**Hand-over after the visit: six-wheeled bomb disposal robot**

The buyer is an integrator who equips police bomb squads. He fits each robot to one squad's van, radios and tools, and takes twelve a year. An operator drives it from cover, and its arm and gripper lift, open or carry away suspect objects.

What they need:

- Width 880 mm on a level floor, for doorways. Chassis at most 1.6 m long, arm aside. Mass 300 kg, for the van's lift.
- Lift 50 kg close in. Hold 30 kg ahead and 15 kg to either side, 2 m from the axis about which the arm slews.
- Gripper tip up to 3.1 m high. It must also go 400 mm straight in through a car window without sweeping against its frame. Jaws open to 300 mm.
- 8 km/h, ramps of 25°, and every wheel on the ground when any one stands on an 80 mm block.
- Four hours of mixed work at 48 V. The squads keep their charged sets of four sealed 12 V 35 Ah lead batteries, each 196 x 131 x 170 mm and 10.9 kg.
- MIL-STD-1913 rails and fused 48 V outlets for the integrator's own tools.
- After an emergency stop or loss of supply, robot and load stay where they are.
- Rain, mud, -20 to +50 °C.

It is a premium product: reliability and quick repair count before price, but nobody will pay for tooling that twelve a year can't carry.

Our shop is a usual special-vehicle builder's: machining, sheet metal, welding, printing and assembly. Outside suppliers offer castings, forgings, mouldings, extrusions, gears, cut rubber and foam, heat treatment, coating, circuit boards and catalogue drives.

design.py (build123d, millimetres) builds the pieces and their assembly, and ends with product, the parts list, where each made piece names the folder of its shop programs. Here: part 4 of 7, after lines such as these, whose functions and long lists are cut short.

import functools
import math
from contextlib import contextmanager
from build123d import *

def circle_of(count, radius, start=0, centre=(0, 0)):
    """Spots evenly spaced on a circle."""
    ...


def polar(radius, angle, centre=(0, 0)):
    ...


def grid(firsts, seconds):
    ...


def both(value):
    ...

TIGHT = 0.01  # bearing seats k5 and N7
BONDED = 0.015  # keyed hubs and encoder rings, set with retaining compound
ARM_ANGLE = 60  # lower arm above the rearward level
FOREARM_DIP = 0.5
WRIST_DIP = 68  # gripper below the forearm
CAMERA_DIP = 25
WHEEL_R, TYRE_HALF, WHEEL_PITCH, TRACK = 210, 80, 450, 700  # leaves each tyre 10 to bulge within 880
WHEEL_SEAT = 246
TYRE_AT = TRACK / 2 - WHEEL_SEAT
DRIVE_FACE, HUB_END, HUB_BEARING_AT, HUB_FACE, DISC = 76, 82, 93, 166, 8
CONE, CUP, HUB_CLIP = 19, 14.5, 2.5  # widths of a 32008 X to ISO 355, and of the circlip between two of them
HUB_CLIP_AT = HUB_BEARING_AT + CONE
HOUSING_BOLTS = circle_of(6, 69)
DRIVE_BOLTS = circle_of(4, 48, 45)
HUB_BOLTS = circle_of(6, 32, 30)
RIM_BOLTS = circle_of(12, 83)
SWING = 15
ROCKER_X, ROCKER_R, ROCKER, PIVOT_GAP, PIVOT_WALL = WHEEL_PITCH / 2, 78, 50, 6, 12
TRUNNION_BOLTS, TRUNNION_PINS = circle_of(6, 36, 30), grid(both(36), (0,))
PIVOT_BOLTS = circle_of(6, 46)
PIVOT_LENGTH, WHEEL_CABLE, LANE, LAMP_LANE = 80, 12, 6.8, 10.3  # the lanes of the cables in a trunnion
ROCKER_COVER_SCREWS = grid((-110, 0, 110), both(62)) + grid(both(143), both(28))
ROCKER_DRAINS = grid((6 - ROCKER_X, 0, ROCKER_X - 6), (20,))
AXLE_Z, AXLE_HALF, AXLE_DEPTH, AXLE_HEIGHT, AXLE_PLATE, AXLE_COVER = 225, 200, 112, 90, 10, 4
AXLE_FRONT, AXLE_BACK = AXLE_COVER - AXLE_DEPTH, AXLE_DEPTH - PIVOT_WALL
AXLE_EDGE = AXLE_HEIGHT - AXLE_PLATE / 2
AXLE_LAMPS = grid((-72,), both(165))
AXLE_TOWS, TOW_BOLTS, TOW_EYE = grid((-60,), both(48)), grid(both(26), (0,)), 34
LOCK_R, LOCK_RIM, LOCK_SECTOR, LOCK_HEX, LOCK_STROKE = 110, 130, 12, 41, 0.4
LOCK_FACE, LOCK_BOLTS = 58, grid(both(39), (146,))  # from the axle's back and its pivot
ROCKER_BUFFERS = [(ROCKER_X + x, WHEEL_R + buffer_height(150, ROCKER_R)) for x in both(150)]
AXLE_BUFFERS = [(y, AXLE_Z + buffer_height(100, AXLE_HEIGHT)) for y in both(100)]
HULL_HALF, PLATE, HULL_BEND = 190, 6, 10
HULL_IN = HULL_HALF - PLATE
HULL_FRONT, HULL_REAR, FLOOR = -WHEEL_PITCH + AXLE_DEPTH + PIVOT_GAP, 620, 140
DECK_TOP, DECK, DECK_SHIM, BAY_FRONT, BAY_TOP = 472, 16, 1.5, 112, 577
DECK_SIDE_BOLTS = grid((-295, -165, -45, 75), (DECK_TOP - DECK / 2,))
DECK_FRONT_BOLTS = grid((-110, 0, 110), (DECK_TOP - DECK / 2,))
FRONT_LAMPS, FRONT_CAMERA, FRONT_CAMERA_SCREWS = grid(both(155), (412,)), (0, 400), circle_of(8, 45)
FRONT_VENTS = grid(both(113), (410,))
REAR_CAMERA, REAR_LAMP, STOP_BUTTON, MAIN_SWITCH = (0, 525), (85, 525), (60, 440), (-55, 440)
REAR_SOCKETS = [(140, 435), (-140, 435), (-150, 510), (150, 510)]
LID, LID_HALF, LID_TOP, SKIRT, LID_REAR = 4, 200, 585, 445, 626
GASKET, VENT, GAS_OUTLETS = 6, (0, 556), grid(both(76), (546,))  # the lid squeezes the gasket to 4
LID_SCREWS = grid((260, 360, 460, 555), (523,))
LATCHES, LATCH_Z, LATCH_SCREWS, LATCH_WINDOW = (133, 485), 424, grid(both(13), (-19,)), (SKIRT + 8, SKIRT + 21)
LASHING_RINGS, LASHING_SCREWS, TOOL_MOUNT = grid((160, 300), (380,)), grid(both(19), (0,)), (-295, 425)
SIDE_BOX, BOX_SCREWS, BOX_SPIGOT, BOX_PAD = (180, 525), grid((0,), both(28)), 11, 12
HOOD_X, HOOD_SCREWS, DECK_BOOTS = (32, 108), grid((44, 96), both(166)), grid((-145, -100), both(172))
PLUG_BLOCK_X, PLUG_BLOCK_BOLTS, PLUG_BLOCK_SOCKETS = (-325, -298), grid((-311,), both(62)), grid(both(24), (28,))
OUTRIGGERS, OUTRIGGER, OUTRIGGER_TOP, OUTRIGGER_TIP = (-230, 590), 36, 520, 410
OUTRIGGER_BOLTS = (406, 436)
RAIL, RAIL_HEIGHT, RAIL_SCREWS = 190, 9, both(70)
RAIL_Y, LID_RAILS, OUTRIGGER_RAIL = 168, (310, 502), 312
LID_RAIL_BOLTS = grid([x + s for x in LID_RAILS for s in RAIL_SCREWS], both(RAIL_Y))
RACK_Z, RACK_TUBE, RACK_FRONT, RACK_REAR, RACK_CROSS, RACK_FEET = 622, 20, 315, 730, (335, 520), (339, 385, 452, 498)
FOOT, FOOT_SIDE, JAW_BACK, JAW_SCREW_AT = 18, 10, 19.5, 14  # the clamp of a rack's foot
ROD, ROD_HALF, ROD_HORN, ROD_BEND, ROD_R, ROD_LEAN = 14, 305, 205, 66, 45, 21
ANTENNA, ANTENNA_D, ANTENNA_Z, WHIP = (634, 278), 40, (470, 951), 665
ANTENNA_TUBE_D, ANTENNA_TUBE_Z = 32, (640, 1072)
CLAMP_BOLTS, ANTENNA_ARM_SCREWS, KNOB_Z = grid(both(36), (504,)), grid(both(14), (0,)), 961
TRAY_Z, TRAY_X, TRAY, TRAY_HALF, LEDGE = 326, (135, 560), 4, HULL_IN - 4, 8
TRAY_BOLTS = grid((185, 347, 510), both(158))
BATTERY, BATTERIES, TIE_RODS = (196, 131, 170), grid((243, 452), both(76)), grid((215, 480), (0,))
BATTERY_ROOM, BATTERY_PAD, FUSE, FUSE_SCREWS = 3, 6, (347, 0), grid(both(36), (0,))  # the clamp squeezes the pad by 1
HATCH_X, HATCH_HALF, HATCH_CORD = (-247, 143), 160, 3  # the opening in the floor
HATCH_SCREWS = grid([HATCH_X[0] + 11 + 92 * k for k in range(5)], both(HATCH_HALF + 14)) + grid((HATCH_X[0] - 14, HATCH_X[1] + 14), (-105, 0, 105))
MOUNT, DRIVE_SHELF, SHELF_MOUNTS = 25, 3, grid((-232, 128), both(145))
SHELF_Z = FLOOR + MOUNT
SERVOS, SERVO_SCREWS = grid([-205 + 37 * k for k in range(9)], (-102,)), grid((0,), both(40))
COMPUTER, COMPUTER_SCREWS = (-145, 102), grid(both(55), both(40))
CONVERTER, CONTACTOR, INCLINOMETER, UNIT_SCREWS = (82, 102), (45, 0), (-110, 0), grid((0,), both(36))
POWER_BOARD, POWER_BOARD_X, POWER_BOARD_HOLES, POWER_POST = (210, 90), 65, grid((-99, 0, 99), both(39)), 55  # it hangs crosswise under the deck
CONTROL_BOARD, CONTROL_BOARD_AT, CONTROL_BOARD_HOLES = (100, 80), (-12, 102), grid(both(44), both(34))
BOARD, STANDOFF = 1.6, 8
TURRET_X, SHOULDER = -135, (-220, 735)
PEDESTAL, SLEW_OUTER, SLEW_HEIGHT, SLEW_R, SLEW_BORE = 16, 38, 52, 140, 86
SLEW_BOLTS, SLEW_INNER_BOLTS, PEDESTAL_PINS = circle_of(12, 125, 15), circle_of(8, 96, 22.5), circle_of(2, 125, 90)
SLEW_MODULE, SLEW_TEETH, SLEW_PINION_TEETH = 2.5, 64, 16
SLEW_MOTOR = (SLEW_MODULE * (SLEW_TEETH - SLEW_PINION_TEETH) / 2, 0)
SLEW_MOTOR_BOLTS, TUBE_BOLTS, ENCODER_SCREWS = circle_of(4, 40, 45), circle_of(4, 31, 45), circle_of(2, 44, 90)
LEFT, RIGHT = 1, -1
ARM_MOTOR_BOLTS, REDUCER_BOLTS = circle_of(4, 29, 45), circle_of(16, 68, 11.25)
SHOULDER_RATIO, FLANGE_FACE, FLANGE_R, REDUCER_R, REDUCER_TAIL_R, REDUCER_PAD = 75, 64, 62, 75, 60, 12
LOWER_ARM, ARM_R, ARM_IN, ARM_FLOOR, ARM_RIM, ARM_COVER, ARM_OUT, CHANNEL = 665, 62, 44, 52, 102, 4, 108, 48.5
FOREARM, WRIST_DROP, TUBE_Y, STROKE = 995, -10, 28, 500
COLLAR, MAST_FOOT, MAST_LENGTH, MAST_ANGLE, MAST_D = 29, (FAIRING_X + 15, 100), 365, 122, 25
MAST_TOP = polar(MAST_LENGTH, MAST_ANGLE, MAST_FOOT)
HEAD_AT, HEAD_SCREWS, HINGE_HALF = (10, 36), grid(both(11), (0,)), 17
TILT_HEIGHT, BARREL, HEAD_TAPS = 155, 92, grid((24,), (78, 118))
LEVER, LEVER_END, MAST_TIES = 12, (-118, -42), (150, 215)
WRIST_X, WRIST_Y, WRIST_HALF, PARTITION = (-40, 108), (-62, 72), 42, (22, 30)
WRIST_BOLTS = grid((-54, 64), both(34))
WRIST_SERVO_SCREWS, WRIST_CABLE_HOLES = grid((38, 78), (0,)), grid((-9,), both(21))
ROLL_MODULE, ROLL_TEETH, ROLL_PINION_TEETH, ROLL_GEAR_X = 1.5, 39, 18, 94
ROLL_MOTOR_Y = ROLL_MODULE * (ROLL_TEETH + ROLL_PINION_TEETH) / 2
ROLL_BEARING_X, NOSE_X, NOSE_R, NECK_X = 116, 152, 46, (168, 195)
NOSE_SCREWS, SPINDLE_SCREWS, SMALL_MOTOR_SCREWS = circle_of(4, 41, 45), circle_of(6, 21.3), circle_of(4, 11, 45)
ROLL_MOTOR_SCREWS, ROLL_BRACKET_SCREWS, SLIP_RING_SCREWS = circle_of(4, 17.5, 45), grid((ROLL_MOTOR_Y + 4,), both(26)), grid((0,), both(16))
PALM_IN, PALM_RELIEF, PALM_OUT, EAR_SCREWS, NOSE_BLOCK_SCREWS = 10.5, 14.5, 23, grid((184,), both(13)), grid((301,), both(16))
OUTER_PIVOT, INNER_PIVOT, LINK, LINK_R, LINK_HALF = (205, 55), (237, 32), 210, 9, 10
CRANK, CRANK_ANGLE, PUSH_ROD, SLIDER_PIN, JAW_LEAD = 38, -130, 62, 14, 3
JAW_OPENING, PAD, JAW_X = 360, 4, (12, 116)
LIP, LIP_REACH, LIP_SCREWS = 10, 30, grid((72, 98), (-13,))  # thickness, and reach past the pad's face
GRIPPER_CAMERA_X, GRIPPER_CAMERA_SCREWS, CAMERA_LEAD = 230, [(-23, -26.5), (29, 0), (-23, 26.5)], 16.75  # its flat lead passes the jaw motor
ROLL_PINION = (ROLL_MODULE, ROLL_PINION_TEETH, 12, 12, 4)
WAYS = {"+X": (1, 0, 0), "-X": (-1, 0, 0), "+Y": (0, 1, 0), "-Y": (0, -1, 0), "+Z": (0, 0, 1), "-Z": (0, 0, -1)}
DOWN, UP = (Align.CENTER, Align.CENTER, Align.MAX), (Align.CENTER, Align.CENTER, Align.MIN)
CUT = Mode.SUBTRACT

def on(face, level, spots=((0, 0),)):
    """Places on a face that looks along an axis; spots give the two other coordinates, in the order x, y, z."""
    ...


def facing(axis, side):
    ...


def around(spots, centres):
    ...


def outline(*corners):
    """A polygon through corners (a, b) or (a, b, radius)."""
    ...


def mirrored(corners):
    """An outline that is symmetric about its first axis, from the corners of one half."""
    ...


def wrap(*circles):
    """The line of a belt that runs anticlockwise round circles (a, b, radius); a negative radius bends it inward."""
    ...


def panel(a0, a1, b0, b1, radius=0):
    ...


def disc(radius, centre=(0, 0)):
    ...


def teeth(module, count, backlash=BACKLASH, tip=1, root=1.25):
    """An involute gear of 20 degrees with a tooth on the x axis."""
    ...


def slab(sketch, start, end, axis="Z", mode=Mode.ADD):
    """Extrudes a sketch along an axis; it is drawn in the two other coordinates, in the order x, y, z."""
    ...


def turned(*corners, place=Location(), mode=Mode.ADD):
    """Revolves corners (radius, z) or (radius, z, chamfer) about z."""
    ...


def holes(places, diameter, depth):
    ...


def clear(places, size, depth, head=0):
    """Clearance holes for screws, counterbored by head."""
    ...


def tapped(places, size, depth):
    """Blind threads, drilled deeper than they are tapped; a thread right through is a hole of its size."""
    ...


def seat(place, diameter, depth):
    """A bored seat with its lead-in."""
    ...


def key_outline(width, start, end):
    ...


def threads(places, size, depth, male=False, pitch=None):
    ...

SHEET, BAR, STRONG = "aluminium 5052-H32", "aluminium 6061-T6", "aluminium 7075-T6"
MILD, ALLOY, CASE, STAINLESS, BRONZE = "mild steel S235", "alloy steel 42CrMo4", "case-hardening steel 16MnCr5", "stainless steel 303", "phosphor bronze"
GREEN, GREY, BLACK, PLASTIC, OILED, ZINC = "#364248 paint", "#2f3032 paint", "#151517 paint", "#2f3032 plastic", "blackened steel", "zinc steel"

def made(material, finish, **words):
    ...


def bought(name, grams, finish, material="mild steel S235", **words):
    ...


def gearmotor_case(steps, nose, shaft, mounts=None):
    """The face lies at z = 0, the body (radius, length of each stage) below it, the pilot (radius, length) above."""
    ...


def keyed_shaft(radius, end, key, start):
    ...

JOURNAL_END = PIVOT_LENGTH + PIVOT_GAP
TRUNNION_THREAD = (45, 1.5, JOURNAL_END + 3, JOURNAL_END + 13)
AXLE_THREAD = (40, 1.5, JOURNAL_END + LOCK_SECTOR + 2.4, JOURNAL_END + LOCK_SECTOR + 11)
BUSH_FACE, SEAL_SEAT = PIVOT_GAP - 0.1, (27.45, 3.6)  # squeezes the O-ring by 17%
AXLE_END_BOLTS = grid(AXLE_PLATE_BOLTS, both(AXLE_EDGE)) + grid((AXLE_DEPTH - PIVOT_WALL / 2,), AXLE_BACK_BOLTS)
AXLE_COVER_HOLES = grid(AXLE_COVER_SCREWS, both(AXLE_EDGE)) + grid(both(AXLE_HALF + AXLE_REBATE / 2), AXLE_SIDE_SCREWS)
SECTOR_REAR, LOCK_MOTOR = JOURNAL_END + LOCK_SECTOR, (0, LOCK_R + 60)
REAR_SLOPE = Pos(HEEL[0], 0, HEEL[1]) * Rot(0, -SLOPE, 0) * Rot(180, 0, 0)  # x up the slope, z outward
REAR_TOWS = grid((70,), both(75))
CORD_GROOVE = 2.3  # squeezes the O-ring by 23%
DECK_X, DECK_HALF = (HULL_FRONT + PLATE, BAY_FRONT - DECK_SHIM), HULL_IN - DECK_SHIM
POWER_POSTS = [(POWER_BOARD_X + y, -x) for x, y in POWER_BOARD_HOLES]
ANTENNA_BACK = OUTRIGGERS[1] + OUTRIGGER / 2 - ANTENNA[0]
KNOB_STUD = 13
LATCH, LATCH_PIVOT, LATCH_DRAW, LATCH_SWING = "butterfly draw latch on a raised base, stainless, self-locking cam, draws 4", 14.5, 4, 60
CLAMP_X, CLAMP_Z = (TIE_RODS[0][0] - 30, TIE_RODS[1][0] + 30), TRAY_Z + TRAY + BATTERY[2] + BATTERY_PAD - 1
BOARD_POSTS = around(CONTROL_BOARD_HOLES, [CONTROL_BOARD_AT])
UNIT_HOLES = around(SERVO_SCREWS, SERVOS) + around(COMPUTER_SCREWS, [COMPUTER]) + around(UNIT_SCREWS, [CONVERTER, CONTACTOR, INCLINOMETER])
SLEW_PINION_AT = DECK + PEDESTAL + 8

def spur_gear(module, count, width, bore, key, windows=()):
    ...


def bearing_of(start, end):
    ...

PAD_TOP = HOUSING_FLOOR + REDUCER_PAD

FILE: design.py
@bought("two-channel servo drive 48 V 5 A, CANopen, with brake output and 12 V outlet", 90, "#2c4f86 paint", BAR)
def make_wrist_servo_drive():
    with BuildPart() as part:
        slab(panel(20, 88, -23, 23, 2), 0, 18, "Y")
        clear(on("+Y", 18, WRIST_SERVO_SCREWS), 3, 18)
    return part.part


@made(STRONG, GREY)
def make_roll_head():
    with BuildPart() as part:
        slab(panel(*WRIST_Y, -NOSE_R - 2, NOSE_R + 2, 8), WRIST_X[1], WRIST_X[1] + 14, "X")
        slab(disc(NOSE_R), WRIST_X[1], NOSE_X, "X")
        seat(on("+X", NOSE_X)[0], 72 - 2 * TIGHT, NOSE_X - ROLL_BEARING_X)
        holes(on("+X", NOSE_X), 64, NOSE_X - WRIST_X[1])
        clear(on("+X", WRIST_X[1] + 14, WRIST_BOLTS), 6, 14, 6.5)
        tapped(on("+X", NOSE_X, NOSE_SCREWS), 4, 10)
        tapped(on("-X", WRIST_X[1], ROLL_BRACKET_SCREWS), 4, 9)
    return part.part


@made(BAR, GREY)
def make_roll_bearing_ring():
    with BuildPart() as part:
        turned((31.5, 0), (NOSE_R, 0), (NOSE_R, 5, 0.5), (31.5, 5, 0.5))
        clear(on("+Z", 5, NOSE_SCREWS), 4, 5)
    return part.part


SPINDLE_X, ROLL_MOTOR_X = (34, NOSE_X + 4), ROLL_GEAR_X - 8


@made(ALLOY, "steel")
def make_roll_spindle():
    """Hollow, with its gear cut on it; the jaw motor lies inside."""
    rear, front = SPINDLE_X
    with BuildPart() as part:
        turned((6, rear, 0.5), (21, rear, 1), (21, ROLL_GEAR_X), (26.3, ROLL_GEAR_X), (26.3, ROLL_BEARING_X), (25 + TIGHT, ROLL_BEARING_X), (25 + TIGHT, front, 0.5),
               (17.5, front, 0.5), (17.5, front - 99), (6, front - 99))
        slab(teeth(ROLL_MODULE, ROLL_TEETH) - disc(20), ROLL_GEAR_X, ROLL_GEAR_X + 12)
        tapped(on("+Z", front, [spot[::-1] for spot in SPINDLE_SCREWS]), 4, 11)
    return part.part


@made(CASE, "steel")
def make_roll_pinion():
    return spur_gear(*ROLL_PINION)


@made(BAR, "aluminium")
def make_roll_motor_bracket():
    motor = [(ROLL_MOTOR_Y, 0)]
    with BuildPart() as part:
        slab(outline((24, -31, 3), (63.5, -31, 10), (63.5, 31, 10), (24, 31, 3)), ROLL_MOTOR_X, WRIST_X[1], "X")
        slab(disc(32) + panel(0, 65, -17, 17), ROLL_MOTOR_X + 4.5, WRIST_X[1], "X", CUT)
        seat(on("-X", ROLL_MOTOR_X, motor)[0], 28.04, 4.5)
        clear(on("+X", ROLL_MOTOR_X + 4.5, around(ROLL_MOTOR_SCREWS, motor)), 4, 4.5)
        clear(on("-X", ROLL_MOTOR_X, ROLL_BRACKET_SCREWS), 4, WRIST_X[1] - ROLL_MOTOR_X)
    return part.part


ROLL_DRIVE = "brushless geared motor 48 V 60 W, 260:1, with spring brake and multi-turn absolute encoder"
JAW_DRIVE = "brushless geared motor 48 V 60 W, 132:1, with multi-turn absolute encoder"
ROLL_MOUNTS, JAW_MOUNTS = (on("+Z", 0, ROLL_MOTOR_SCREWS), 4, 10), (on("+Z", 0, SMALL_MOTOR_SCREWS), 3, 8)


@bought(ROLL_DRIVE, 1000, BLACK, threads=threads(*ROLL_MOUNTS))
def make_roll_gearmotor():
    with BuildPart() as part:
        gearmotor_case([(21, 84), (16, 70), (17, 40)], (14, 4), 6, ROLL_MOUNTS)
    return part.part


@bought(ROLL_DRIVE, 18, "steel")
def make_roll_gearmotor_shaft():
    with BuildPart() as part:
        keyed_shaft(6 - BONDED, 20, 4, 9)
    return part.part


@bought(JAW_DRIVE, 420, BLACK, threads=threads(*JAW_MOUNTS))
def make_jaw_gearmotor():
    with BuildPart() as part:
        gearmotor_case([(16, 43), (15, 50)], (8, 4), 4, JAW_MOUNTS)
    return part.part


@bought(JAW_DRIVE, 12, "steel")
def make_jaw_gearmotor_shaft():
    with BuildPart() as part:
        turned((0, -24.9), (3.99, -24.9), (3.99, 26, 0.3), (0, 26))
        slab(disc(5) - panel(-2.48, 2.48, -6, 6), 13, 26, mode=CUT)
    return part.part


SLIP_RING = "slip ring capsule 22 across, 12 ways of 5 A"


@bought(SLIP_RING, 30, "#1a1a1a plastic", "PC")
def make_slip_ring():
    with BuildPart() as part:
        turned((0, 0), (11, 0), (11, PARTITION[1]), (6.1, PARTITION[1]), (6.1, 8), (0, 8))
        slab(wrap((0, -16, 4.5), (0, 0, 13), (0, 16, 4.5), (0, 0, 13)) - disc(8), PARTITION[0] - 2.5, PARTITION[0])
        clear(on("-Z", PARTITION[0] - 2.5, SLIP_RING_SCREWS), 3, 2.5)
    return part.part


@bought(SLIP_RING, 10, "brass", "PC")
def make_slip_ring_rotor():
    with BuildPart() as part:
        slab(disc(6 - BONDED), 8.1, SPINDLE_X[0] + 12)
    return part.part


# ================================================================ gripper; x along it, y outward along a finger's swing
def finger(angle):
    """Crank pin, slider and jaw pivot when the links stand at that angle."""
    pin = polar(CRANK, angle + CRANK_ANGLE, OUTER_PIVOT)
    return pin, pin[0] + math.sqrt(PUSH_ROD**2 - (pin[1] - SLIDER_PIN) ** 2), polar(LINK, angle, INNER_PIVOT)


OPEN_ANGLE = math.degrees(math.asin(JAW_OPENING / 2 / LINK))
SLIDER_HALF = 11
NOSE_BLOCK_X = (round(finger(OPEN_ANGLE)[1] + SLIDER_HALF, 1), 310, 330)
JAW_SCREW_END = NOSE_BLOCK_X[0] + 1
JAW_BEARING_AT = JAW_SCREW_END + 8
KNUCKLE = (OUTER_PIVOT[0] - INNER_PIVOT[0], OUTER_PIVOT[1] - INNER_PIVOT[1])


@made(STRONG, GREY)
def make_gripper_neck():
    """z along the gripper, x to its top."""
    floor, tip = NECK_X
    with BuildPart() as part:
        turned((25.04, NOSE_X, 0.5), (28.5, NOSE_X), (28.5, NOSE_X + 8), (42, NOSE_X + 8, 1), (42, tip, 2), (4.5, tip), (4.5, SPINDLE_X[1] + 4.2), (8.02, SPINDLE_X[1] + 4.2), (8.02, SPINDLE_X[1], 0.3), (25.04, SPINDLE_X[1]))
        slab(panel(-PALM_OUT, PALM_OUT, -43, 43), floor, tip, mode=CUT)
        clear(on("+Z", floor, [spot[::-1] for spot in SPINDLE_SCREWS]), 4, floor - SPINDLE_X[1], 4.5)
        clear(on("+Z", floor, SMALL_MOTOR_SCREWS), 3, floor - SPINDLE_X[1], 5)
        holes(on("+Z", floor, [(CAMERA_LEAD, 0)]), 3.4, floor - SPINDLE_X[1])
        for side in (-1, 1):
            clear(on(facing("X", side), side * 42, [spot[::-1] for spot in EAR_SCREWS]), 6, 42 - PALM_OUT, 11)
    return part.part


@made(STRONG, GREY)
def make_palm_plate():
    with BuildPart() as part:
        slab(mirrored([(NECK_X[0], 36), (196, 68, 10), (218, 67, 10), (250, 42, 20), (NOSE_BLOCK_X[1], 27)]), PALM_IN, PALM_OUT)
        slab(mirrored([(NECK_X[0] - 1, 33.5), (215, 33.5, 8), (229, 25, 8), (262, 22.3), (NOSE_BLOCK_X[1] + 1, 22.3)]), PALM_IN, PALM_RELIEF, mode=CUT)
        slab(wrap((NECK_X[0] - 5, 0, 3.2), (GRIPPER_CAMERA_X, 0, 3.2)), PALM_IN, PALM_RELIEF + 4, mode=CUT)  # cable way
        top = functools.partial(on, "+Z", PALM_OUT)
        holes(top([(x, y * side) for x, y in (OUTER_PIVOT, INNER_PIVOT) for side in (-1, 1)]), 7.98, PALM_OUT - PALM_IN)
        holes(top([(GRIPPER_CAMERA_X - 4, 0)]), 5.5, 5)
        holes(top(EAR_SCREWS), 6, PALM_OUT - PALM_RELIEF)
        holes(top(around(GRIPPER_CAMERA_SCREWS, [(GRIPPER_CAMERA_X, 0)])), 4, PALM_OUT - PALM_RELIEF)
        clear(top(NOSE_BLOCK_SCREWS), 4, PALM_OUT - PALM_RELIEF, 4.5)
    return part.part


@made(STRONG, GREY)
def make_nose_block():
    rear, step, tip = NOSE_BLOCK_X
    with BuildPart() as part:
        slab(panel(rear, step, -22, 22), -PALM_RELIEF, PALM_RELIEF)
        slab(panel(-22, 22, -PALM_OUT, PALM_OUT, 4), step, tip, "X")
        seat(on("-X", rear)[0], 25, JAW_BEARING_AT + 5 - rear)  # clear of the washer that turns
        holes(on("-X", rear), 24.25, JAW_BEARING_AT + 9 - rear)
        holes(on("-X", rear), 11.98, JAW_BEARING_AT + 20 - rear)
        holes(on("+Z", PALM_RELIEF, NOSE_BLOCK_SCREWS), 4, 2 * PALM_RELIEF)
    return part.part


@bought("jaw screw Tr12x3 with machined ends", 95, "steel", "steel C45", threads=threads(on("+Z", JAW_SCREW_END), 12, 65, True, JAW_LEAD))
def make_jaw_screw():
    """Its head takes the motor's tang. The slider is run on over its tip, which is thinner than the nut's bore of 9."""
    rear, end = NECK_X[0] + 1.6, JAW_SCREW_END
    with BuildPart() as part:
        turned((0, rear), (7, rear), (7, rear + 16, 1), (4.25, rear + 16), (4.25, end - 65), (6, end - 65), (6, end), (4.01, end), (4.01, end + 5.5, 0.5), (0, end + 5.5))
        slab(disc(4.1) & panel(-2.5, 2.5, -5, 5), rear, rear + 13.5, mode=CUT)
    return part.part


@made(ALLOY, "steel")
def make_thrust_cup():
    """Is pressed on the jaw screw after the slider; carries the thrust bearing's shaft washer, and runs in the pilot bush."""
    with BuildPart() as part:
        turned((0, -2), (3.99, -2), (3.99, -8, 0.3), (9, -8, 0.5), (9, 0), (5 + TIGHT / 2, 0), (5 + TIGHT / 2, 4.5), (4.98, 4.5), (4.98, 18.5, 0.5), (0, 18.5))
    return part.part


JAW_BEARING = "thrust ball bearing 51100"


@bought(JAW_BEARING, 10, "steel", "bearing steel 100Cr6")
def make_jaw_bearing_inner():
    with BuildPart() as part:
        turned((5, 0, 0.3), (12, 0, 0.3), (12, 2.6), (11, 2.6), (11, 6.4), (6, 6.4), (6, 2.6), (5, 2.6))
    return part.part


@bought(JAW_BEARING, 10, "steel", "bearing steel 100Cr6")
def make_jaw_bearing_outer():
    with BuildPart() as part:
        turned((5.5, 6.45), (12, 6.45), (12, 9, 0.3), (5.5, 9))
    return part.part


@bought("wrapped plain bush 10x12x10, PTFE on steel", 3, "bronze", BRONZE)
def make_pilot_bush():
    with BuildPart() as part:
        turned((5.01, 0), (6.01, 0), (6.01, 10, 0.4), (5.01, 10))
    return part.part


@bought("bronze thrust washer 8x16x1.5", 2, "bronze", BRONZE)
def make_thrust_washer():
    with BuildPart() as part:
        slab(disc(8) - disc(4.1), 0, 1.5)
    return part.part


@made(BRONZE, "bronze", threads=threads(on("+X", SLIDER_HALF), 12, 2 * SLIDER_HALF, pitch=JAW_LEAD))
def make_jaw_slider():
    with BuildPart() as part:
        slab(panel(-SLIDER_HALF, SLIDER_HALF, -21, 21, 2), -LINK_HALF, LINK_HALF)
        holes(on("+X", SLIDER_HALF), 12, 2 * SLIDER_HALF)
        holes(on("+Z", LINK_HALF, grid((0,), both(SLIDER_PIN))), 5.98, 2 * LINK_HALF)
    return part.part


@made("stainless steel 304", "stainless steel")
def make_push_rod():
    with BuildPart() as part:
        slab(wrap((0, 0, 6.5), (PUSH_ROD, 0, 6.5)), 0, 4)
        holes(on("+Z", 4, grid((0, PUSH_ROD), (0,))), 6.03, 4)
    return part.part


def finger_link(shape):
    """Runs on a pin at its root and is forked over the jaw."""
    slab(shape, -LINK_HALF, LINK_HALF)
    slab(panel(LINK - 32, LINK + 20, -5.1, 5.1, 4.2), -LINK_R, LINK_R, "Y", CUT)
    holes(on("+Z", LINK_HALF), 8.03, 2 * LINK_HALF)
    holes(on("+Z", LINK_HALF, [(LINK, 0)]), 7.98, 2 * LINK_HALF)


@made(STRONG, GREY)
def make_inner_link():
    with BuildPart() as part:
        finger_link(wrap((0, 0, LINK_R), (LINK, 0, LINK_R)))
    return part.part


@made(STRONG, GREY)
def make_outer_link():
    pin = polar(CRANK, CRANK_ANGLE)
    with BuildPart() as part:
        finger_link(wrap((0, 0, LINK_R), (*pin, 8), (12, -LINK_R - 6, -6), (LINK, 0, LINK_R)))
        holes(on("+Z", LINK_HALF, [pin]), 5.98, 2 * LINK_HALF)
    return part.part


@made(STRONG, GREY)
def make_jaw():
    face = PAD - INNER_PIVOT[1]
    with BuildPart() as part:
        slab(wrap((*KNUCKLE, LINK_R), (0, 0, LINK_R), (JAW_X[0] - 4.2, -12.5, -4.2), (JAW_X[0], -20, 0), (72, -20, 0), (72, 2, 0), (-18, 30, 0)), -5, 5)
        slab(panel(*JAW_X, face, 2, 2), -13, 13)
        holes(on("+Z", 5, [(0, 0), KNUCKLE]), 8.03, 10)
        holes(on("+Z", 13, LIP_SCREWS), 9, 26)
    return part.part


@made(STRONG, GREY)
def make_jaw_lip():
    """Reaches under a heavy load when the gripper hangs: 245 N at its tip bend it with 38 MPa. The two lie on opposite sides, so they pass each other when the jaws shut."""
    edge, tip = JAW_X[1] + 2, -INNER_PIVOT[1] - LIP_REACH
    with BuildPart() as part:
        slab(outline((60, -25, 4), (edge, -25, 5), (edge, tip), (edge + 12, tip, 4), (edge + 12, -1, 4), (60, -1, 4)), 13, 13 + LIP)
        holes(on("+Z", 13 + LIP, LIP_SCREWS), 8, LIP)
    return part.part


@made("rubber NBR", "black rubber")
def make_jaw_pad():
    with BuildPart() as part:
        slab(panel(JAW_X[0] + 2, JAW_X[1] - 2, -13, 13, 2), 0, PAD)
    return part.part


@bought("gripper camera 12 V with two LED lamps", 160, "#44464a paint", BAR)
def make_gripper_camera():
    with BuildPart() as part:
        right, front, left = [(*spot, 5) for spot in GRIPPER_CAMERA_SCREWS]
        slab(wrap(right, (16, -13, 5), front, (16, 13, 5), left), 0, 3)  # a straight driver passes its plugs and lenses
        slab(panel(-14, 14, -15, 15, 3), 3, 20)
        slab(panel(-30, 30, 20, 56, 8), -16, 17, "X")
        for y, radius in ((-20, 7), (0, 10), (20, 7)):
            turned((0, 0), (radius, 0), (radius, 7), (radius - 2, 7), (radius - 2, 4), (0, 5), place=on("+X", 17, [(y, 41)])[0])
        for place in on("-X", -16, grid(both(14), (38,))):
            turned((0, 0), (6, 0), (6, 8), (8, 8), (8, 22, 2), (0, 22), place=place)
        clear(on("+Z", 3, GRIPPER_CAMERA_SCREWS), 4, 3)
    return part.part


# ================================================================ standard parts
BEARINGS = {  # name as bought, bore, outside, width, grams
    "Idler bearing": ("ball bearing 6202-2RS", 15, 35, 11, 45),
    "Jackshaft bearing": ("ball bearing 6004-2RS", 20, 42, 12, 69),
    "Drum bearing": ("ball bearing 61912-2RS", 60, 85, 13, 200),
    "Elbow bearing": ("ball bearing 6008-2RS", 40, 68, 15, 190),
    "Elbow drive bearing": ("ball bearing 61909-2RS", 45, 68, 12, 130),
    "Quill bearing": ("ball bearing 6202-2RS", 15, 35, 11, 45),
    "Feed bearing": ("double-row angular contact bearing 3200-2RS", 10, 30, 14, 50),
    "Wrist bearing": ("angular contact bearing 7006-2RS", 30, 55, 13, 115),
    "Worm bearing": ("angular contact bearing 7202", 15, 35, 11, 45),
    "Roll bearing": ("thin-section bearing pair 71910 DB with spacers, sealed", 50, 72, 36, 380),
}
LOCKNUTS = {"KM5": (25, 38, 32, 7), "KM8": (40, 58, 50, 9), "KM9": (45, 65, 56, 10)}  # DIN 981: thread x 1.5, outside, small face, width
SCREWS = {"Cap screw": "ISO4762", "Button screw": "ISO7380", "Sunk screw": "ISO10642", "Set screw": "ISO4026"}
SOCKET = {3: 2.5, 4: 3, 5: 4, 6: 5, 8: 6, 10: 8}
CAP_HEAD = {3: 5.5, 4: 7, 5: 8.5, 6: 10, 8: 13, 10: 16}
BUTTON_HEAD = {3: 5.7, 4: 7.6, 5: 9.5, 6: 10.5, 8: 14}
OTHERS = {"Gland": "GLAND M16", "Tie rod": "ROD M6x210", "Pivot seal": "ORING 50x3", "Nut M4": "ISO10511 M4", "Nut M6": "ISO7040 M6", "Nut M8": "ISO7040 M8", "Jam nut": "ISO4032 M6", "Feed nut": "ISO4035 M10x1"}


@functools.cache
def make_standard(piece):
    """Screws, pins, keys, nuts and bearing rings, to their standards' sizes."""
    kind, _, size = piece.rpartition(" ")
    with BuildPart() as part:
        if kind in SCREWS:
            d, length = map(int, size[1:].split("x"))
            head, key = {"Cap screw": ([(d / 2, 0), (CAP_HEAD[d] / 2, 0), (CAP_HEAD[d] / 2, d, d / 10), (0, d)], SOCKET[d]),
                         "Button screw": ([(d / 2, 0), (BUTTON_HEAD.get(d, 0) / 2, 0), (BUTTON_HEAD.get(d, 0) / 2, 0.08 * d), (0.72 * d, 0.36 * d), (0.42 * d, 0.55 * d), (0, 0.55 * d)], 0.625 * d),
                         "Sunk screw": ([(d / 2, -0.62 * d), (1.12 * d, 0), (0, 0)], 0.625 * d), "Set screw": ([(d / 2, 0), (0, 0)], d / 2)}[kind]
            turned((0, -length), (d / 2, -length, min(0.12 * d, 0.6)), *head)
            slab(outline(*circle_of(6, key / math.sqrt(3))), head[-1][1] - 0.4 * d, head[-1][1], mode=CUT)
        elif kind == "Pin":
            d, length = map(int, size.split("x"))
            turned((0, 0), (d / 2, 0, d / 10), (d / 2, length, d / 10), (0, length))
        elif kind == "Key":
            width, height, length = map(int, size.split("x"))
            slab(key_outline(width, 0, length), 0, height, "X")
        elif kind in ("Shim", "Shim pack"):
            bore, outside, thickness = map(float, size.split("x"))
            slab(disc(outside / 2 - 0.1) - disc(bore / 2 + 0.1), 0, thickness)
        elif kind in BEARINGS:
            bore, outside, width = BEARINGS[kind][1:4]
            race = (bore + 0.4 * (outside - bore)) / 2
            low, high = (bore / 2, race) if size == "inner" else (race + 0.05, outside / 2)
            turned((low, 0, 0.3), (high, 0, 0.3), (high, width, 0.3), (low, width, 0.3))
        elif kind == "Locknut":
            thread, outside, face, width = LOCKNUTS[size]
            turned((thread / 2, 0), (outside / 2, 0, 0.5), (outside / 2, width - 2.3), (face / 2, width), (thread / 2, width))
            with PolarLocations(outside / 2, 4):
                Box(4.5, 6, width, align=UP, mode=CUT)
        elif piece == "Gland":
            turned((5.5, -8), (8, -8), (8, 0), (9.5, 0), (9.5, 3.5), (7.6, 3.5), (7.6, 5.5), (10.6, 5.5), (10.6, 20), (7.6, 25), (5.5, 25))
        elif piece == "Pivot seal":
            Torus(26.5, 1.5)
        elif piece == "Tie rod":
            turned((0, -210), (3, -210, 0.5), (3, 0, 0.5), (0, 0))
        else:
            across, thread, height = {"Nut M4": (7, 4, 5), "Nut M6": (10, 6, 7), "Nut M8": (13, 8, 9.2), "Jam nut": (10, 6, 5.2), "Feed nut": (16, 10, 5), "Gland nut": (22, 16, 5)}[piece]
            slab(outline(*circle_of(6, across / math.sqrt(3))) - disc(thread / 2), 0, height)
    return part.part


def standard_words(piece):
    kind, _, size = piece.rpartition(" ")
    if kind in SCREWS:
        return {"bought": f"{SCREWS[kind]} {size}", "finish": OILED if kind in ("Cap screw", "Set screw") else "stainless steel"}
    if kind == "Pin":
        return {"bought": f"ISO2338 {size}", "finish": "stainless steel"}
    if kind in ("Key", "Shim"):
        return {"bought": ("parallel key DIN 6885 A " if kind == "Key" else "support washer DIN 988 ") + size, "finish": "steel", "material": "steel C45"}
    if kind == "Shim pack":
        return {"bought": f"shim rings DIN 988 {size}, made up to measure from rings of 0.1 to 1 in steps of 0.05", "finish": "steel", "material": "steel C45"}
    if kind in BEARINGS:
        return {"bought": BEARINGS[kind][0], "grams": round(BEARINGS[kind][4] * (0.35 if size == "inner" else 0.65)), "finish": "steel", "material": "bearing steel 100Cr6"}
    if kind == "Locknut":
        thread, *_, width = LOCKNUTS[size]
        return {"bought": f"locknut DIN 981 {size} with locking insert", "finish": "steel", "material": "steel C45", "threads": threads(on("+Z", width), thread, width, pitch=1.5)}
    if piece == "Gland nut":
        return {"bought": "locknut DIN 46320 M16x1.5", "finish": "nickel", "material": "brass C360", "threads": threads(on("+Z", 5), 16, 5)}
    return {"bought": OTHERS[piece]}


# ================================================================ where each copy goes, in the order of assembly
PLACES, BODIES, JOINS, STEPS = {}, {"hull": []}, [], [[]]
JOINTS, COUPLES, LOOPS, STOPS, DRIVES, TYRES = [], [], [], [], [], []


def point(frame, *at):
    return [round(v, 3) for v in (frame * Pos(*at)).position]


def heading(frame, way):
    way = WAYS.get(way, way) if isinstance(way, str) else way
    return [round(v, 6) for v in (frame * Pos(*way)).position - frame.position]


def copy(piece, body, place):
    PLACES.setdefault(piece, []).append(place)
    BODIES.setdefault(body, []).append(f"{piece}-{len(PLACES[piece])}")
    return BODIES[body][-1]


def step(names, frame, way, travel):
    """way: an axis of the frame, a direction in it, or a list of moves from the place outward."""
    coming = {"path": [heading(frame, move) for move in way]} if isinstance(way, list) else {"from": heading(frame, way), "travel": travel}
    STEPS[-1].append({"put": names, **(coming if STEPS[-1] else {})})


def put(piece, body, place, way="+Z", travel=40, **joined):
    """One copy, brought in along its own axis; press=, glue= or weld= names what it is joined to."""
    name = copy(piece, body, place)
    step([name], place, way, travel)
    for kind, others in joined.items():
        JOINS.extend([name, other, kind] for other in ([others] if isinstance(others, str) else others))
    return name


def unit(place, way, travel, *parts):
    """The parts (piece, body[, place on the unit]) of one bought unit, brought in together."""
    names = [copy(part[0], part[1], place * part[2] if len(part) > 2 else place) for part in parts]
    step(names, place, way, travel)
    return names


def several(piece, body, frame, places, travel=12):
    names = [copy(piece, body, frame * place) for place in places]
    step(names, frame * places[0], "+Z", travel)
    return names


def screws(size, body, frame, places):
    """size: "Cap M6x16", "Button M4x8", "Sunk M4x12" or "Set M5x8"."""
    # screws and fittings go in with sealing threadlocker, covers lie on liquid gasket
    kind, thread = size.split()
    return several(f"{kind} screw {thread}", body, frame, places, int(thread.split("x")[1]) + 2)


def bearing(kind, place, way, travel, inner, outer):
    return unit(place, way, travel, (kind + " inner", inner), (kind + " outer", outer))


def press(*pairs):
    JOINS.extend([*pair, "press"] for pair in pairs)


@contextmanager
def bench(name, frame=Location(), way="+Z", travel=60):
    """What is put inside is built aside, and then brought in as one."""
    STEPS.append([])
    yield
    steps = STEPS.pop()
    step(["@" + name], frame, way, travel)
    STEPS[-1].insert(-1, {"group": name, "steps": steps})


def joint(name, parent, body, frame, way="+Z", kind="hinge", **words):
    JOINTS.append({"name": name, "type": kind, "on": parent, "moves": body, "at": point(frame, 0, 0, 0), "axis": heading(frame, way), **words})


def couple(follows, drive, ratio, between, **words):
    COUPLES.append({"follows": follows, "drive": drive, "ratio": ratio, "between": list(between), **words})


def drive(name, by, rated, peak, speed, brake=True, **words):
    DRIVES.append({"joint": name, "by": list(by), "rated": rated, "peak": peak, "speed": speed, "brake": brake, **words})


def beside(side, y, x=0, z=0):
    """A place on one side of the robot: z outward, y up."""
    return Location(Plane((x, -side * y, z), x_dir=(side, 0, 0), z_dir=(0, -side, 0)))


def mesh_angle(centre, count, other, other_count, other_angle):
    """How a gear is turned so that it meshes with another."""
    line = bearing_of(other, centre)
    return line + 180 + 180 / count - (other_angle - line) * other_count / count


FLIP, WORLD, SIDES = Rot(180, 0, 0), Location(), {LEFT: "left", RIGHT: "right"}
TURRET = beside(LEFT, 0, *SHOULDER)
ARM = TURRET * Rot(0, 0, ARM_ANGLE)
FORE = ARM * Pos(LOWER_ARM, 0, 0) * Rot(0, 0, FOREARM_DIP - ARM_ANGLE) * Rot(0, 180, 0)
FORK = FORE * Pos(FOREARM, WRIST_DROP, 0)
WRIST = FORK * Rot(0, 0, -WRIST_DIP)
GRIP = WRIST * Rot(-90, 0, 0)
POLE = FORE * Pos(*MAST_FOOT) * Rot(0, 0, MAST_ANGLE) * on("+X", 0)[0]
MAST_TIE_PLACES = [POLE * Pos(0, 0, height) * Rot(0, 0, angle) for height, angle in zip(MAST_TIES, (130, 60))]
HEAD = FORE * Pos(*MAST_TOP) * Pos(*HEAD_AT)
CAMERAS = HEAD * Pos(0, TILT_HEIGHT, 0) * Rot(0, 0, -CAMERA_DIP)
AXLE = Pos(-WHEEL_PITCH, 0, AXLE_Z)
DECK_AT = Pos(TURRET_X, 0, DECK_TOP)
POWER_BOARD_AT = Pos(POWER_BOARD_X, 0, DECK_TOP - DECK - POWER_POST - BOARD) * Rot(0, 0, -90)
RAIL_CLAMP = Pos(OUTRIGGERS[1], -OUTRIGGER_RAIL, OUTRIGGER_TOP) * Rot(0, 0, 90)
WHEELS, PARTS = [], {}


def build_hull():
    belly = put("Hull belly", "hull", WORLD)
    sides = [put("Hull side", "hull", beside(LEFT, y), facing("Z", side), weld=belly) for side, y in ((LEFT, HULL_IN), (RIGHT, -HULL_HALF))]  # MIG fillets
    put("Bulkhead", "hull", on("+X", BAY_FRONT)[0], "+Y", 150, weld=sides)
    for side, plate, ledge in zip(SIDES, sides, (Pos(0, 0, TRAY_Z) * FLIP, Pos(0, 0, TRAY_Z - LEDGE))):
        put("Tray ledge", "hull", ledge, "-Y", 20, weld=plate)
        put("Tool mount", "hull", beside(side, HULL_HALF, *TOOL_MOUNT), travel=20, weld=plate)
    for face, level_, spots, plate in (("-Y", -HULL_HALF, ROCKER_BUFFERS, sides[0]), ("+Y", HULL_HALF, ROCKER_BUFFERS, sides[1]), ("-X", HULL_FRONT, AXLE_BUFFERS, belly)):
        places = on(face, level_, spots)
        posts = [put("Stop post", "hull", place, travel=10, weld=plate) for place in places]
        PARTS["buffers " + face] = [put("Stop sleeve", "hull", place, travel=30, glue=post) for place, post in zip(places, posts)]
    put("Vent plug", "hull", on("+X", BAY_FRONT + PLATE, [VENT])[0], travel=10)
    several("Vent plug", "hull", WORLD, on("-X", HULL_FRONT, FRONT_VENTS))
    several("Gas outlet", "hull", WORLD, on("+X", BAY_FRONT + PLATE, GAS_OUTLETS))
    for side in SIDES:
        for x, z in LASHING_RINGS:
            ring = beside(side, HULL_HALF, x, z)
            put("Lashing ring", "hull", ring, travel=12)
            screws("Button M5x8", "hull", ring, on("+Z", 2, LASHING_SCREWS))
    several("Lamp", "hull", WORLD, on("-X", HULL_FRONT, FRONT_LAMPS))
    put("Driving camera", "hull", on("-X", HULL_FRONT, [FRONT_CAMERA])[0])
    rear = lambda spot: on("+X", HULL_REAR, [spot])[0]
    put("Driving camera", "hull", rear(REAR_CAMERA))
    put("Lamp", "hull", rear(REAR_LAMP))
    put("Main switch", "hull", rear(MAIN_SWITCH))
    unit(rear(STOP_BUTTON), "+Z", 12, ("Stop button", "hull"), ("Stop mushroom", "hull", Pos(0, 0, 18)))
    several("Socket", "hull", WORLD, on("+X", HULL_REAR, REAR_SOCKETS))
    for spot in REAR_TOWS:
        build_tow("hull", REAR_SLOPE * Pos(*spot), "Cap M8x25")
        several("Nut M8", "hull", REAR_SLOPE * Pos(*spot), on("-Z", -PLATE, TOW_BOLTS), 14)


def build_electronics():
    shelf = Pos(0, 0, SHELF_Z + DRIVE_SHELF)
    with bench("hatch", way="-Z", travel=135):
        put("Hatch", "hull", Pos(0, 0, FLOOR))
        put("Hatch seal", "hull", Pos(0, 0, FLOOR - CORD_GROOVE + HATCH_CORD / 2), travel=10)
        several("Rubber mount", "hull", WORLD, on("+Z", FLOOR, SHELF_MOUNTS))
        with bench("electronics"):
            put("Drive shelf", "hull", Pos(0, 0, SHELF_Z))
            several("Servo drive", "hull", shelf, on("+Z", 0, SERVOS))
            for piece, spot in (("Computer", COMPUTER), ("Converter", CONVERTER), ("Contactor", CONTACTOR), ("Inclinometer", INCLINOMETER)):
                put(piece, "hull", shelf * Pos(*spot))
            screws("Cap M4x8", "hull", WORLD, on("-Z", SHELF_Z, UNIT_HOLES))
            several("Board spacer", "hull", shelf, on("+Z", 0, BOARD_POSTS))
            put("Control board", "hull", shelf * Pos(*CONTROL_BOARD_AT, STANDOFF))
            screws("Cap M3x6", "hull", shelf, on("+Z", STANDOFF + BOARD, BOARD_POSTS))
        screws("Cap M6x10", "hull", shelf, on("+Z", 0, SHELF_MOUNTS))
    screws("Sunk M5x12", "hull", WORLD, on("-Z", FLOOR - PLATE, HATCH_SCREWS))


def build_tow(body, place, size):
    bracket = put("Tow bracket", body, place)
    screws(size, body, place, on("+Z", 8, TOW_BOLTS))
    put("Pin 12x32", body, place * on("+Y", -16, [(0, TOW_EYE)])[0], travel=34, press=bracket)


def build_wheel_drive(name, carrier, place):
    with bench(name + " drive", place, travel=50):
        housing = put("Wheel housing", carrier, place)
        put("Hub circlip", carrier, place * Pos(0, 0, HUB_CLIP_AT), travel=42, snap=housing)
        far = bearing("Hub bearing", place * Pos(0, 0, HUB_CLIP_AT + HUB_CLIP), "+Z", 40, name, carrier)
        put("Hub seal", carrier, place * Pos(0, 0, 141), travel=15, press=housing)
        hub = put("Wheel hub", name, place, travel=72)
        put("Shim pack 40x50x2.5", name, place * Pos(0, 0, HUB_CLIP_AT), "-Z", 125)  # gives the cones 0.05 of preload
        near = bearing("Hub bearing", place * Pos(0, 0, HUB_CLIP_AT) * FLIP, "+Z", 122, name, carrier)
        press(*zip(far + near, (hub, housing) * 2))
        put("Locknut KM8", name, place * Pos(0, 0, HUB_BEARING_AT - LOCKNUTS["KM8"][3]), "-Z", 105)
        motor = unit(place * Pos(0, 0, DRIVE_FACE), "-Z", 135, ("Wheel gearmotor", carrier), ("Wheel gearmotor shaft", name))
        screws("Cap M6x25", carrier, place, on("+Z", DRIVE_FACE + 12, DRIVE_BOLTS))
    screws("Cap M8x25", carrier, place, on("+Z", 10, HOUSING_BOLTS))
    axle = Location(Plane(place.position, x_dir=(1, 0, 0), z_dir=(0, -1, 0)))
    joint(name, carrier, name, axle)
    drive(name, motor, 60, 120, 756)  # 1.36 N m x 50 x 0.88; turning on the spot on concrete asks 59, a slope of 30 degrees 58
    WHEELS.append((name, place, hub))


def build_pivot(name, piece, frame):
    """frame: z runs along the trunnion into the hull."""
    with bench(name + " pivot", way=[[60 * v for v in heading(frame, "+Z")], (0, 0, 450)]):
        housing = put(piece, "hull", frame)
        for bush in (frame * Pos(0, 0, PIVOT_GAP) * FLIP, frame * Pos(0, 0, PIVOT_LENGTH)):
            put("Pivot bush", "hull", bush, travel=28, press=housing)
            put("Pivot seal", "hull", bush * Pos(0, 0, BUSH_FACE - SEAL_SEAT[1] / 2), travel=8)
    screws("Button M8x20", "hull", frame, on("-Z", PIVOT_GAP, PIVOT_BOLTS))


def build_trunnion(piece, seal, end, body, frame):
    trunnion_ = put(piece, body, frame, "-Z", 135)
    put(seal, body, frame * Pos(0, 0, end - 2), travel=22, press=trunnion_)
    screws("Cap M8x20", body, frame, on("-Z", -PIVOT_WALL - 10, TRUNNION_BOLTS))
    return trunnion_


def swing(body, frame, stops, part):
    joint(body, "hull", body, frame, range=[-SWING, SWING], holds_by="load")  # uneven ground moves it
    STOPS.extend({"joint": body, "at": at, "between": [part, buffer]} for at, buffer in stops)

def build_axle_lock(frame):
    sector = put("Lock sector", "front axle", frame * Pos(0, 0, JOURNAL_END), travel=30)
    put("Locknut KM8", "front axle", frame * Pos(0, 0, SECTOR_REAR), travel=16)
    caliper = unit(frame, "+Y", 70, ("Lock caliper", "hull"), ("Lock pad", "axle lock"))
    screws("Cap M10x30", "hull", frame, on("+Z", LOCK_FACE + 14, LOCK_BOLTS))
    joint("axle lock", "hull", "axle lock", frame * Pos(0, LOCK_R, SECTOR_REAR), "-Z", "slide", range=[0, LOCK_STROKE])
    STOPS.append({"joint": "axle lock", "at": LOCK_STROKE, "between": [caliper[1], sector]})
    drive("axle lock", caliper, 15000, 18000, 0.3)  # 2 x 0.35 x 15 kN x 0.11 m = 1150 N m; the load at the side asks 450


def build_suspension():
    for side, word in SIDES.items():
        body, place = word + " rocker", beside(side, HULL_HALF + PIVOT_GAP, ROCKER_X, WHEEL_R)
        pivot = place * FLIP
        build_pivot(body, "Pivot housing", pivot)
        with bench(body, place, travel=105):
            rocker = put("Rocker", body, place)
            build_trunnion("Trunnion", "Rocker cable seal", TRUNNION_THREAD[3], body, pivot)
            for row, x in (("middle", -ROCKER_X), ("rear", ROCKER_X)):
                build_wheel_drive(f"{word} {row} wheel", body, place * Pos(x * side, 0, ROCKER) * Rot(0, 0, 90))
            put("Rocker cover", body, place * Pos(0, 0, ROCKER), travel=15)
            screws("Button M4x10", body, place, on("+Z", ROCKER + 3, ROCKER_COVER_SCREWS))
            screws("Button M6x10", body, place, on("-Y", -ROCKER_R, ROCKER_DRAINS))  # drain plugs
        put("Locknut KM9", body, pivot * Pos(0, 0, JOURNAL_END), travel=16)
        swing(body, pivot, zip((side * SWING, -side * SWING), PARTS["buffers " + facing("Y", -side)]), rocker)
    body, pivot = "front axle", AXLE * on("+X", AXLE_DEPTH)[0]
    build_pivot(body, "Axle housing", pivot)
    screws("Button M6x16", "hull", WORLD, on("-X", HULL_FRONT, around(FRONT_CAMERA_SCREWS, [FRONT_CAMERA])))
    with bench(body, way="-X", travel=115):
        back = put("Axle back", body, pivot)
        trunnion_ = build_trunnion("Axle trunnion", "Axle cable seal", AXLE_THREAD[3], body, pivot)
        press(*[(pin, part) for pin in several("Pin 12x22", body, pivot, on("+Z", -PIVOT_WALL - 10, TRUNNION_PINS), 24) for part in (back, trunnion_)])
        top = put("Axle top", body, AXLE * Pos(0, 0, AXLE_EDGE))
        put("Axle bottom", body, AXLE * Pos(0, 0, -AXLE_EDGE), "-Z")
        for side, word in SIDES.items():
            end = AXLE * beside(LEFT, side * AXLE_HALF)
            put(f"{word} axle end".capitalize(), body, end, facing("Z", side))
            screws("Cap M6x60", body, end, on(facing("Z", side), side * (WHEEL_SEAT - AXLE_HALF), AXLE_END_BOLTS))
            build_wheel_drive(word + " front wheel", body, beside(side, WHEEL_SEAT, -WHEEL_PITCH, WHEEL_R))
        for spot in AXLE_TOWS:
            build_tow(body, AXLE * Pos(*spot, AXLE_HEIGHT), "Cap M8x16")
        for spot in AXLE_LAMPS:
            unit(AXLE * Pos(*spot, AXLE_HEIGHT), "+Z", 12, ("Axle lamp", body), ("Lamp lens", body, on("-X", -24, [(0, 30)])[0]))
        cover = AXLE * on("-X", AXLE_FRONT)[0]
        put("Axle cover", body, cover)
        screws("Button M4x12", body, cover, on("+Z", AXLE_COVER, AXLE_COVER_HOLES))
    swing(body, pivot, zip((-SWING, SWING), PARTS["buffers -X"]), top)
    build_axle_lock(pivot)


def build_wheels():
    for name, place, hub in WHEELS:
        with bench(name, place, travel=150):
            middle = place * Pos(0, 0, TYRE_AT)
            rolling = Location(Plane(middle.position, x_dir=(1, 0, 0), z_dir=(0, 1, 0)))  # all treads point one way
            TYRES.append([name, unit(middle, "+Z", 0, ("Rim", name), ("Tyre", name, middle.inverse() * rolling))[1]])
            put("Wheel disc", name, place * Pos(0, 0, HUB_FACE))
            screws("Button M6x16", name, place, on("+Z", HUB_FACE + DISC, RIM_BOLTS))
        screws("Button M8x20", name, place, on("+Z", HUB_FACE + DISC, HUB_BOLTS))
        put("Hub cap", name, place * Pos(0, 0, HUB_FACE + DISC), travel=12, press=hub)


def build_deck():
    motor, ring = DECK_AT * Pos(*SLEW_MOTOR, -DECK), DECK_AT * Pos(0, 0, PEDESTAL)
    with bench("deck", travel=250):
        deck = put("Deck", "hull", Pos(0, 0, DECK_TOP))
        PARTS["turret encoder ring"] = unit(DECK_AT, "+Z", 20, ("Turret encoder", "hull"), ("Turret encoder ring", "turret"))[1]
        screws("Cap M4x12", "hull", DECK_AT, on("+Z", 3, ENCODER_SCREWS))
        press(*[(pin, deck) for pin in several("Pin 8x20", "hull", DECK_AT, on("+Z", -10, PEDESTAL_PINS), 14)])
        put("Pedestal", "hull", DECK_AT)
        PARTS["slewing ring"] = unit(ring, "+Z", 45, ("Slewing outer ring", "hull"), ("Slewing inner ring", "turret"))[1]
        screws("Cap M10x70", "hull", ring, on("+Z", SLEW_OUTER, SLEW_BOLTS))
        with bench("turret gearmotor", way="-Z", travel=75):
            gearmotor = unit(motor, "-Z", 0, ("Turret gearmotor", "hull"), ("Turret gearmotor shaft", "turret pinion"))
            pinion = put("Turret pinion", "turret pinion", motor * Pos(0, 0, SLEW_PINION_AT), travel=30, glue=gearmotor[1])
        screws("Cap M6x20", "hull", motor, on("-Z", -8, SLEW_MOTOR_BOLTS))
        block = Pos(0, 0, DECK_TOP)
        put("Plug block", "hull", block, travel=60)
        screws("Cap M6x50", "hull", block, on("+Z", 39, PLUG_BLOCK_BOLTS))
        several("Socket", "hull", block, on("-X", PLUG_BLOCK_X[0] + 8, PLUG_BLOCK_SOCKETS))
        several("Power board spacer", "hull", block, on("-Z", -DECK, POWER_POSTS))
        put("Power board", "hull", POWER_BOARD_AT, "-Z")
        screws("Cap M3x6", "hull", POWER_BOARD_AT, on("-Z", 0, POWER_BOARD_HOLES))
    screws("Button M8x20", "hull", WORLD, on("-X", HULL_FRONT, DECK_FRONT_BOLTS))
    for side, shim in ((1, -HULL_IN), (-1, DECK_HALF)):
        put("Deck shim", "hull", beside(LEFT, shim), "+Y", 20)
        screws("Button M8x20", "hull", WORLD, on(facing("Y", side), side * HULL_HALF, DECK_SIDE_BOLTS))
    several("Deck boot", "hull", block, on("+Z", 0, DECK_BOOTS), 14)
    put("Deck hood", "hull", Pos(0, 0, DECK_TOP), travel=110)
    screws("Cap M4x16", "hull", WORLD, on("+Z", DECK_TOP + 8, HOOD_SCREWS))
    joint("turret", "hull", "turret", DECK_AT, range=[-200, 200])
    joint("turret pinion", "hull", "turret pinion", motor)
    couple("turret pinion", "turret", SLEW_TEETH / SLEW_PINION_TEETH, (pinion, PARTS["slewing ring"]))
    drive("turret", gearmotor, 270, 400, 20)  # 0.48 N m x 900 x 0.63


def build_battery_bay():
    floor = TRAY_Z + TRAY
    with bench("batteries", travel=300):
        tray = put("Battery tray", "hull", WORLD)
        frame = put("Battery frame", "hull", Pos(0, 0, floor), travel=50, weld=tray)
        for k, spot in enumerate(TIE_RODS, 1):
            with bench(f"tie rod {k}", travel=30):
                put("Tie rod", "hull", Pos(*spot, TRAY_Z + 200))
                put("Jam nut", "hull", Pos(*spot, floor + 3), "-Z", 25)  # locks the rod to the tray, so that the clamp's nut comes off from above
        several("Nut M6", "hull", WORLD, on("-Z", TRAY_Z, TIE_RODS), 15)
        put("Battery collar", "hull", Pos(0, 0, floor + 3), travel=200, glue=frame)
        for x, y in BATTERIES:
            put("Battery", "hull", Pos(x, y, floor) * Rot(0, 0, 0 if y > 0 else 180), travel=200)
        with bench("battery clamp", travel=40):
            clamp = put("Battery clamp", "hull", Pos(0, 0, CLAMP_Z))
            put("Main fuse", "hull", Pos(*FUSE, CLAMP_Z + 6))
            screws("Cap M4x12", "hull", WORLD, on("-Z", CLAMP_Z, around(FUSE_SCREWS, [FUSE])))
            put("Battery pad", "hull", Pos(0, 0, CLAMP_Z - BATTERY_PAD), "-Z", 15, glue=clamp)
        several("Nut M6", "hull", WORLD, on("+Z", CLAMP_Z + 6, TIE_RODS), 25)
    screws("Cap M6x12", "hull", WORLD, on("+Z", floor, TRAY_BOLTS))
    for side in SIDES:
        pad = on(facing("Y", side), side * HULL_HALF, [SIDE_BOX])[0]
        put("Box pad", "hull", pad, travel=15)
        build_socket_box("hull", pad * Pos(0, 0, BOX_PAD), "Button M4x20")
    gasket = put("Lid gasket", "hull", Pos(0, 0, BAY_TOP), glue=["Hull side-1", "Hull side-2", "Bulkhead-1"])
    with bench("lid", travel=150):
        lid = put("Battery lid", "lid", WORLD)
        for place in on("+Z", LID_TOP, grid(LID_RAILS, both(RAIL_Y))):
            build_rail("lid", place, "Sunk M4x20")
        several("Nut M4", "lid", WORLD, on("-Z", LID_TOP - LID, LID_RAIL_BOLTS), 10)
        for side in SIDES:
            screws("Button M5x8", "lid", WORLD, on(facing("Y", side), side * LID_HALF, LID_SCREWS))
            several("Lid buffer", "lid", WORLD, on(facing("Y", -side), side * (LID_HALF - LID), LID_SCREWS))
    opened = {}
    for side, word in SIDES.items():
        for end, x in zip(("front", "rear"), LATCHES):
            name, latch = f"{word} {end} latch", beside(side, HULL_HALF, x, LATCH_Z)
            pair = unit(latch, [(0, LATCH_DRAW, 0), (0, 0, 20)], 0, ("Latch", "hull"), ("Latch hook", name))
            screws("Button M5x8", "hull", latch, on("+Z", 3, LATCH_SCREWS))
            joint(name, "hull", name, latch * Pos(0, 0, LATCH_PIVOT), "+Y", "turn-slide", about=heading(latch, "+X"), range={"slide": [0, LATCH_DRAW], "turn": [0, LATCH_SWING]},
                  after={name + ".slide": LATCH_DRAW}, holds_by=pair)
            opened |= {name + ".slide": LATCH_DRAW, name + ".turn": LATCH_SWING}
    joint("lid", "hull", "lid", Pos(*FUSE, LID_TOP), kind="slide", range=[0, 150], after=opened, comes_out=True, holds_by="hand")
    STOPS.append({"joint": "lid", "at": 0, "between": [lid, gasket]})


def build_rail(body, place, size):
    rail = put("Rail", body, place, travel=15)
    screws(size, body, place, on("+Z", RAIL_HEIGHT, grid(RAIL_SCREWS, (0,))))
    return rail


def build_socket_box(body, place, size="Button M4x8"):
    put("Socket box", body, place, travel=15)
    screws(size, body, place, on("+Z", 3, BOX_SCREWS))


def build_outriggers():
    rails = {}
    for x in OUTRIGGERS:
        for side in SIDES:
            place = Location(Plane((x, side * HULL_HALF, 0), x_dir=(0, side, 0), z_dir=(side, 0, 0)))
            put("Outrigger", "hull", place, "+X")
            screws("Cap M8x20", "hull", place, on("-X", -PLATE, grid(OUTRIGGER_BOLTS, (0,))))
            rails[x, side] = build_rail("hull", Pos(x, side * OUTRIGGER_RAIL, OUTRIGGER_TOP) * Rot(0, 0, 90), "Sunk M4x16")
    put("Rail clamp", "hull", RAIL_CLAMP, "-X", 145, clamp=rails[OUTRIGGERS[1], -1])


def build_rack():
    feet = [Pos(x, y, LID_TOP) * Rot(0, 0, 0 if y > 0 else 180) for y in (RAIL_Y, -RAIL_Y) for x in RACK_FEET]
    with bench("rack", way="+X", travel=275):
        sides = [put("Rack side", "lid", on("+X", RACK_FRONT, [(RAIL_Y, RACK_Z)])[0])]
        crosses = [put("Rack cross", "lid", on("+Y", RACK_TUBE / 2 - RAIL_Y, [(x, RACK_Z)])[0], "-Z", weld=sides[0]) for x in RACK_CROSS]  # TIG
        sides.append(put("Rack side", "lid", on("+X", RACK_FRONT, [(-RAIL_Y, RACK_Z)])[0], "-X", weld=crosses))
        rod = Location(Plane((RACK_REAR + ROD / 2, 0, RACK_Z), x_dir=(0, 1, 0), z_dir=(math.cos(math.radians(ROD_LEAN)), 0, math.sin(math.radians(ROD_LEAN)))))
        put("Rack rod", "lid", rod, weld=sides)
        for k, foot in enumerate(feet):
            put("Rack foot", "lid", foot, "-Z", weld=sides[k // len(RACK_FEET)])
    for foot in feet:
        put("Rack jaw", "lid", foot, "+Y", 15)
        screws("Cap M5x20", "lid", foot, on("+Y", JAW_BACK, [(0, JAW_SCREW_AT)]))


def build_antenna():
    foot = Pos(*ANTENNA, 0)
    top, collar_at = foot * Pos(0, 0, ANTENNA_TUBE_Z[1]), foot * Pos(0, 0, KNOB_Z) * Rot(0, 0, -90)
    put("Antenna clamp", "hull", foot, "+X")
    screws("Cap M8x30", "hull", foot, on("+X", ANTENNA_BACK + 16, CLAMP_BOLTS))
    with bench("antenna mast", travel=70):
        mast = put("Antenna mast", "hull", foot)
        put("Mast cable seal", "hull", foot * Pos(0, 0, ANTENNA_Z[0]) * FLIP, travel=22, press=mast)
        collar = put("Antenna collar", "hull", collar_at, travel=25, glue=mast)
    screws("Set M6x8", "hull", foot, on("+X", ANTENNA_D / 2 + 8, grid((0,), (494, 518))))
    with bench("antenna", travel=345):
        tube = put("Antenna tube", "antenna", foot)
        cap = put("Antenna cap", "antenna", top, glue=tube)
        put("Antenna arm", "antenna", top * Pos(0, 0, 14))
        screws("Sunk M4x12", "antenna", top, on("+Z", 18, ANTENNA_ARM_SCREWS))
        unit(top * Pos(0, 0, 18), "+Z", 20, ("Whip", "antenna"), ("Whip tip", "antenna", Pos(0, 0, WHIP - 20)))
        put("Satellite antenna", "antenna", top * Pos(0, 112, 18))
        put("Gland nut", "antenna", top * Pos(0, 112, 14) * FLIP)
    knob = put("Mast knob", "hull", collar_at * on("+X", ANTENNA_TUBE_D / 2 + KNOB_STUD)[0] * Rot(0, 0, 90))
    lowered, out = (KNOB_Z + 10 - z for z in ANTENNA_TUBE_Z[::-1])
    joint("antenna", "hull", "antenna", collar_at, kind="slide", range=[lowered, out], holds_by=[knob, tube], comes_out=True)
    STOPS.append({"joint": "antenna", "at": lowered, "between": [cap, collar]})


def level(side, centre=(0, 0), z=0, angle=0):
    """A place in a turret housing; z runs outward."""
    return TURRET * Pos(*centre, side * z) * Rot(0, 0, angle) * (WORLD if side == LEFT else FLIP)


def build_shoulder_reducer(body):
    axis = level(LEFT)
    reducer = unit(axis, "-Z", 60, ("Shoulder reducer", "turret"), ("Shoulder reducer input", body), ("Shoulder reducer output", "lower arm", axis.inverse() * ARM))
    screws("Cap M8x25", "turret", axis, on("+Z", PAD_TOP, REDUCER_BOLTS))
    couple(body, "shoulder", SHOULDER_RATIO, reducer[1:], unit=True)
    return reducer[1]


def put_key(size, shaft, body, frame, floor, start):
    put("Key " + size, body, frame * Pos(floor, 0, start), "+X", 8, press=shaft)
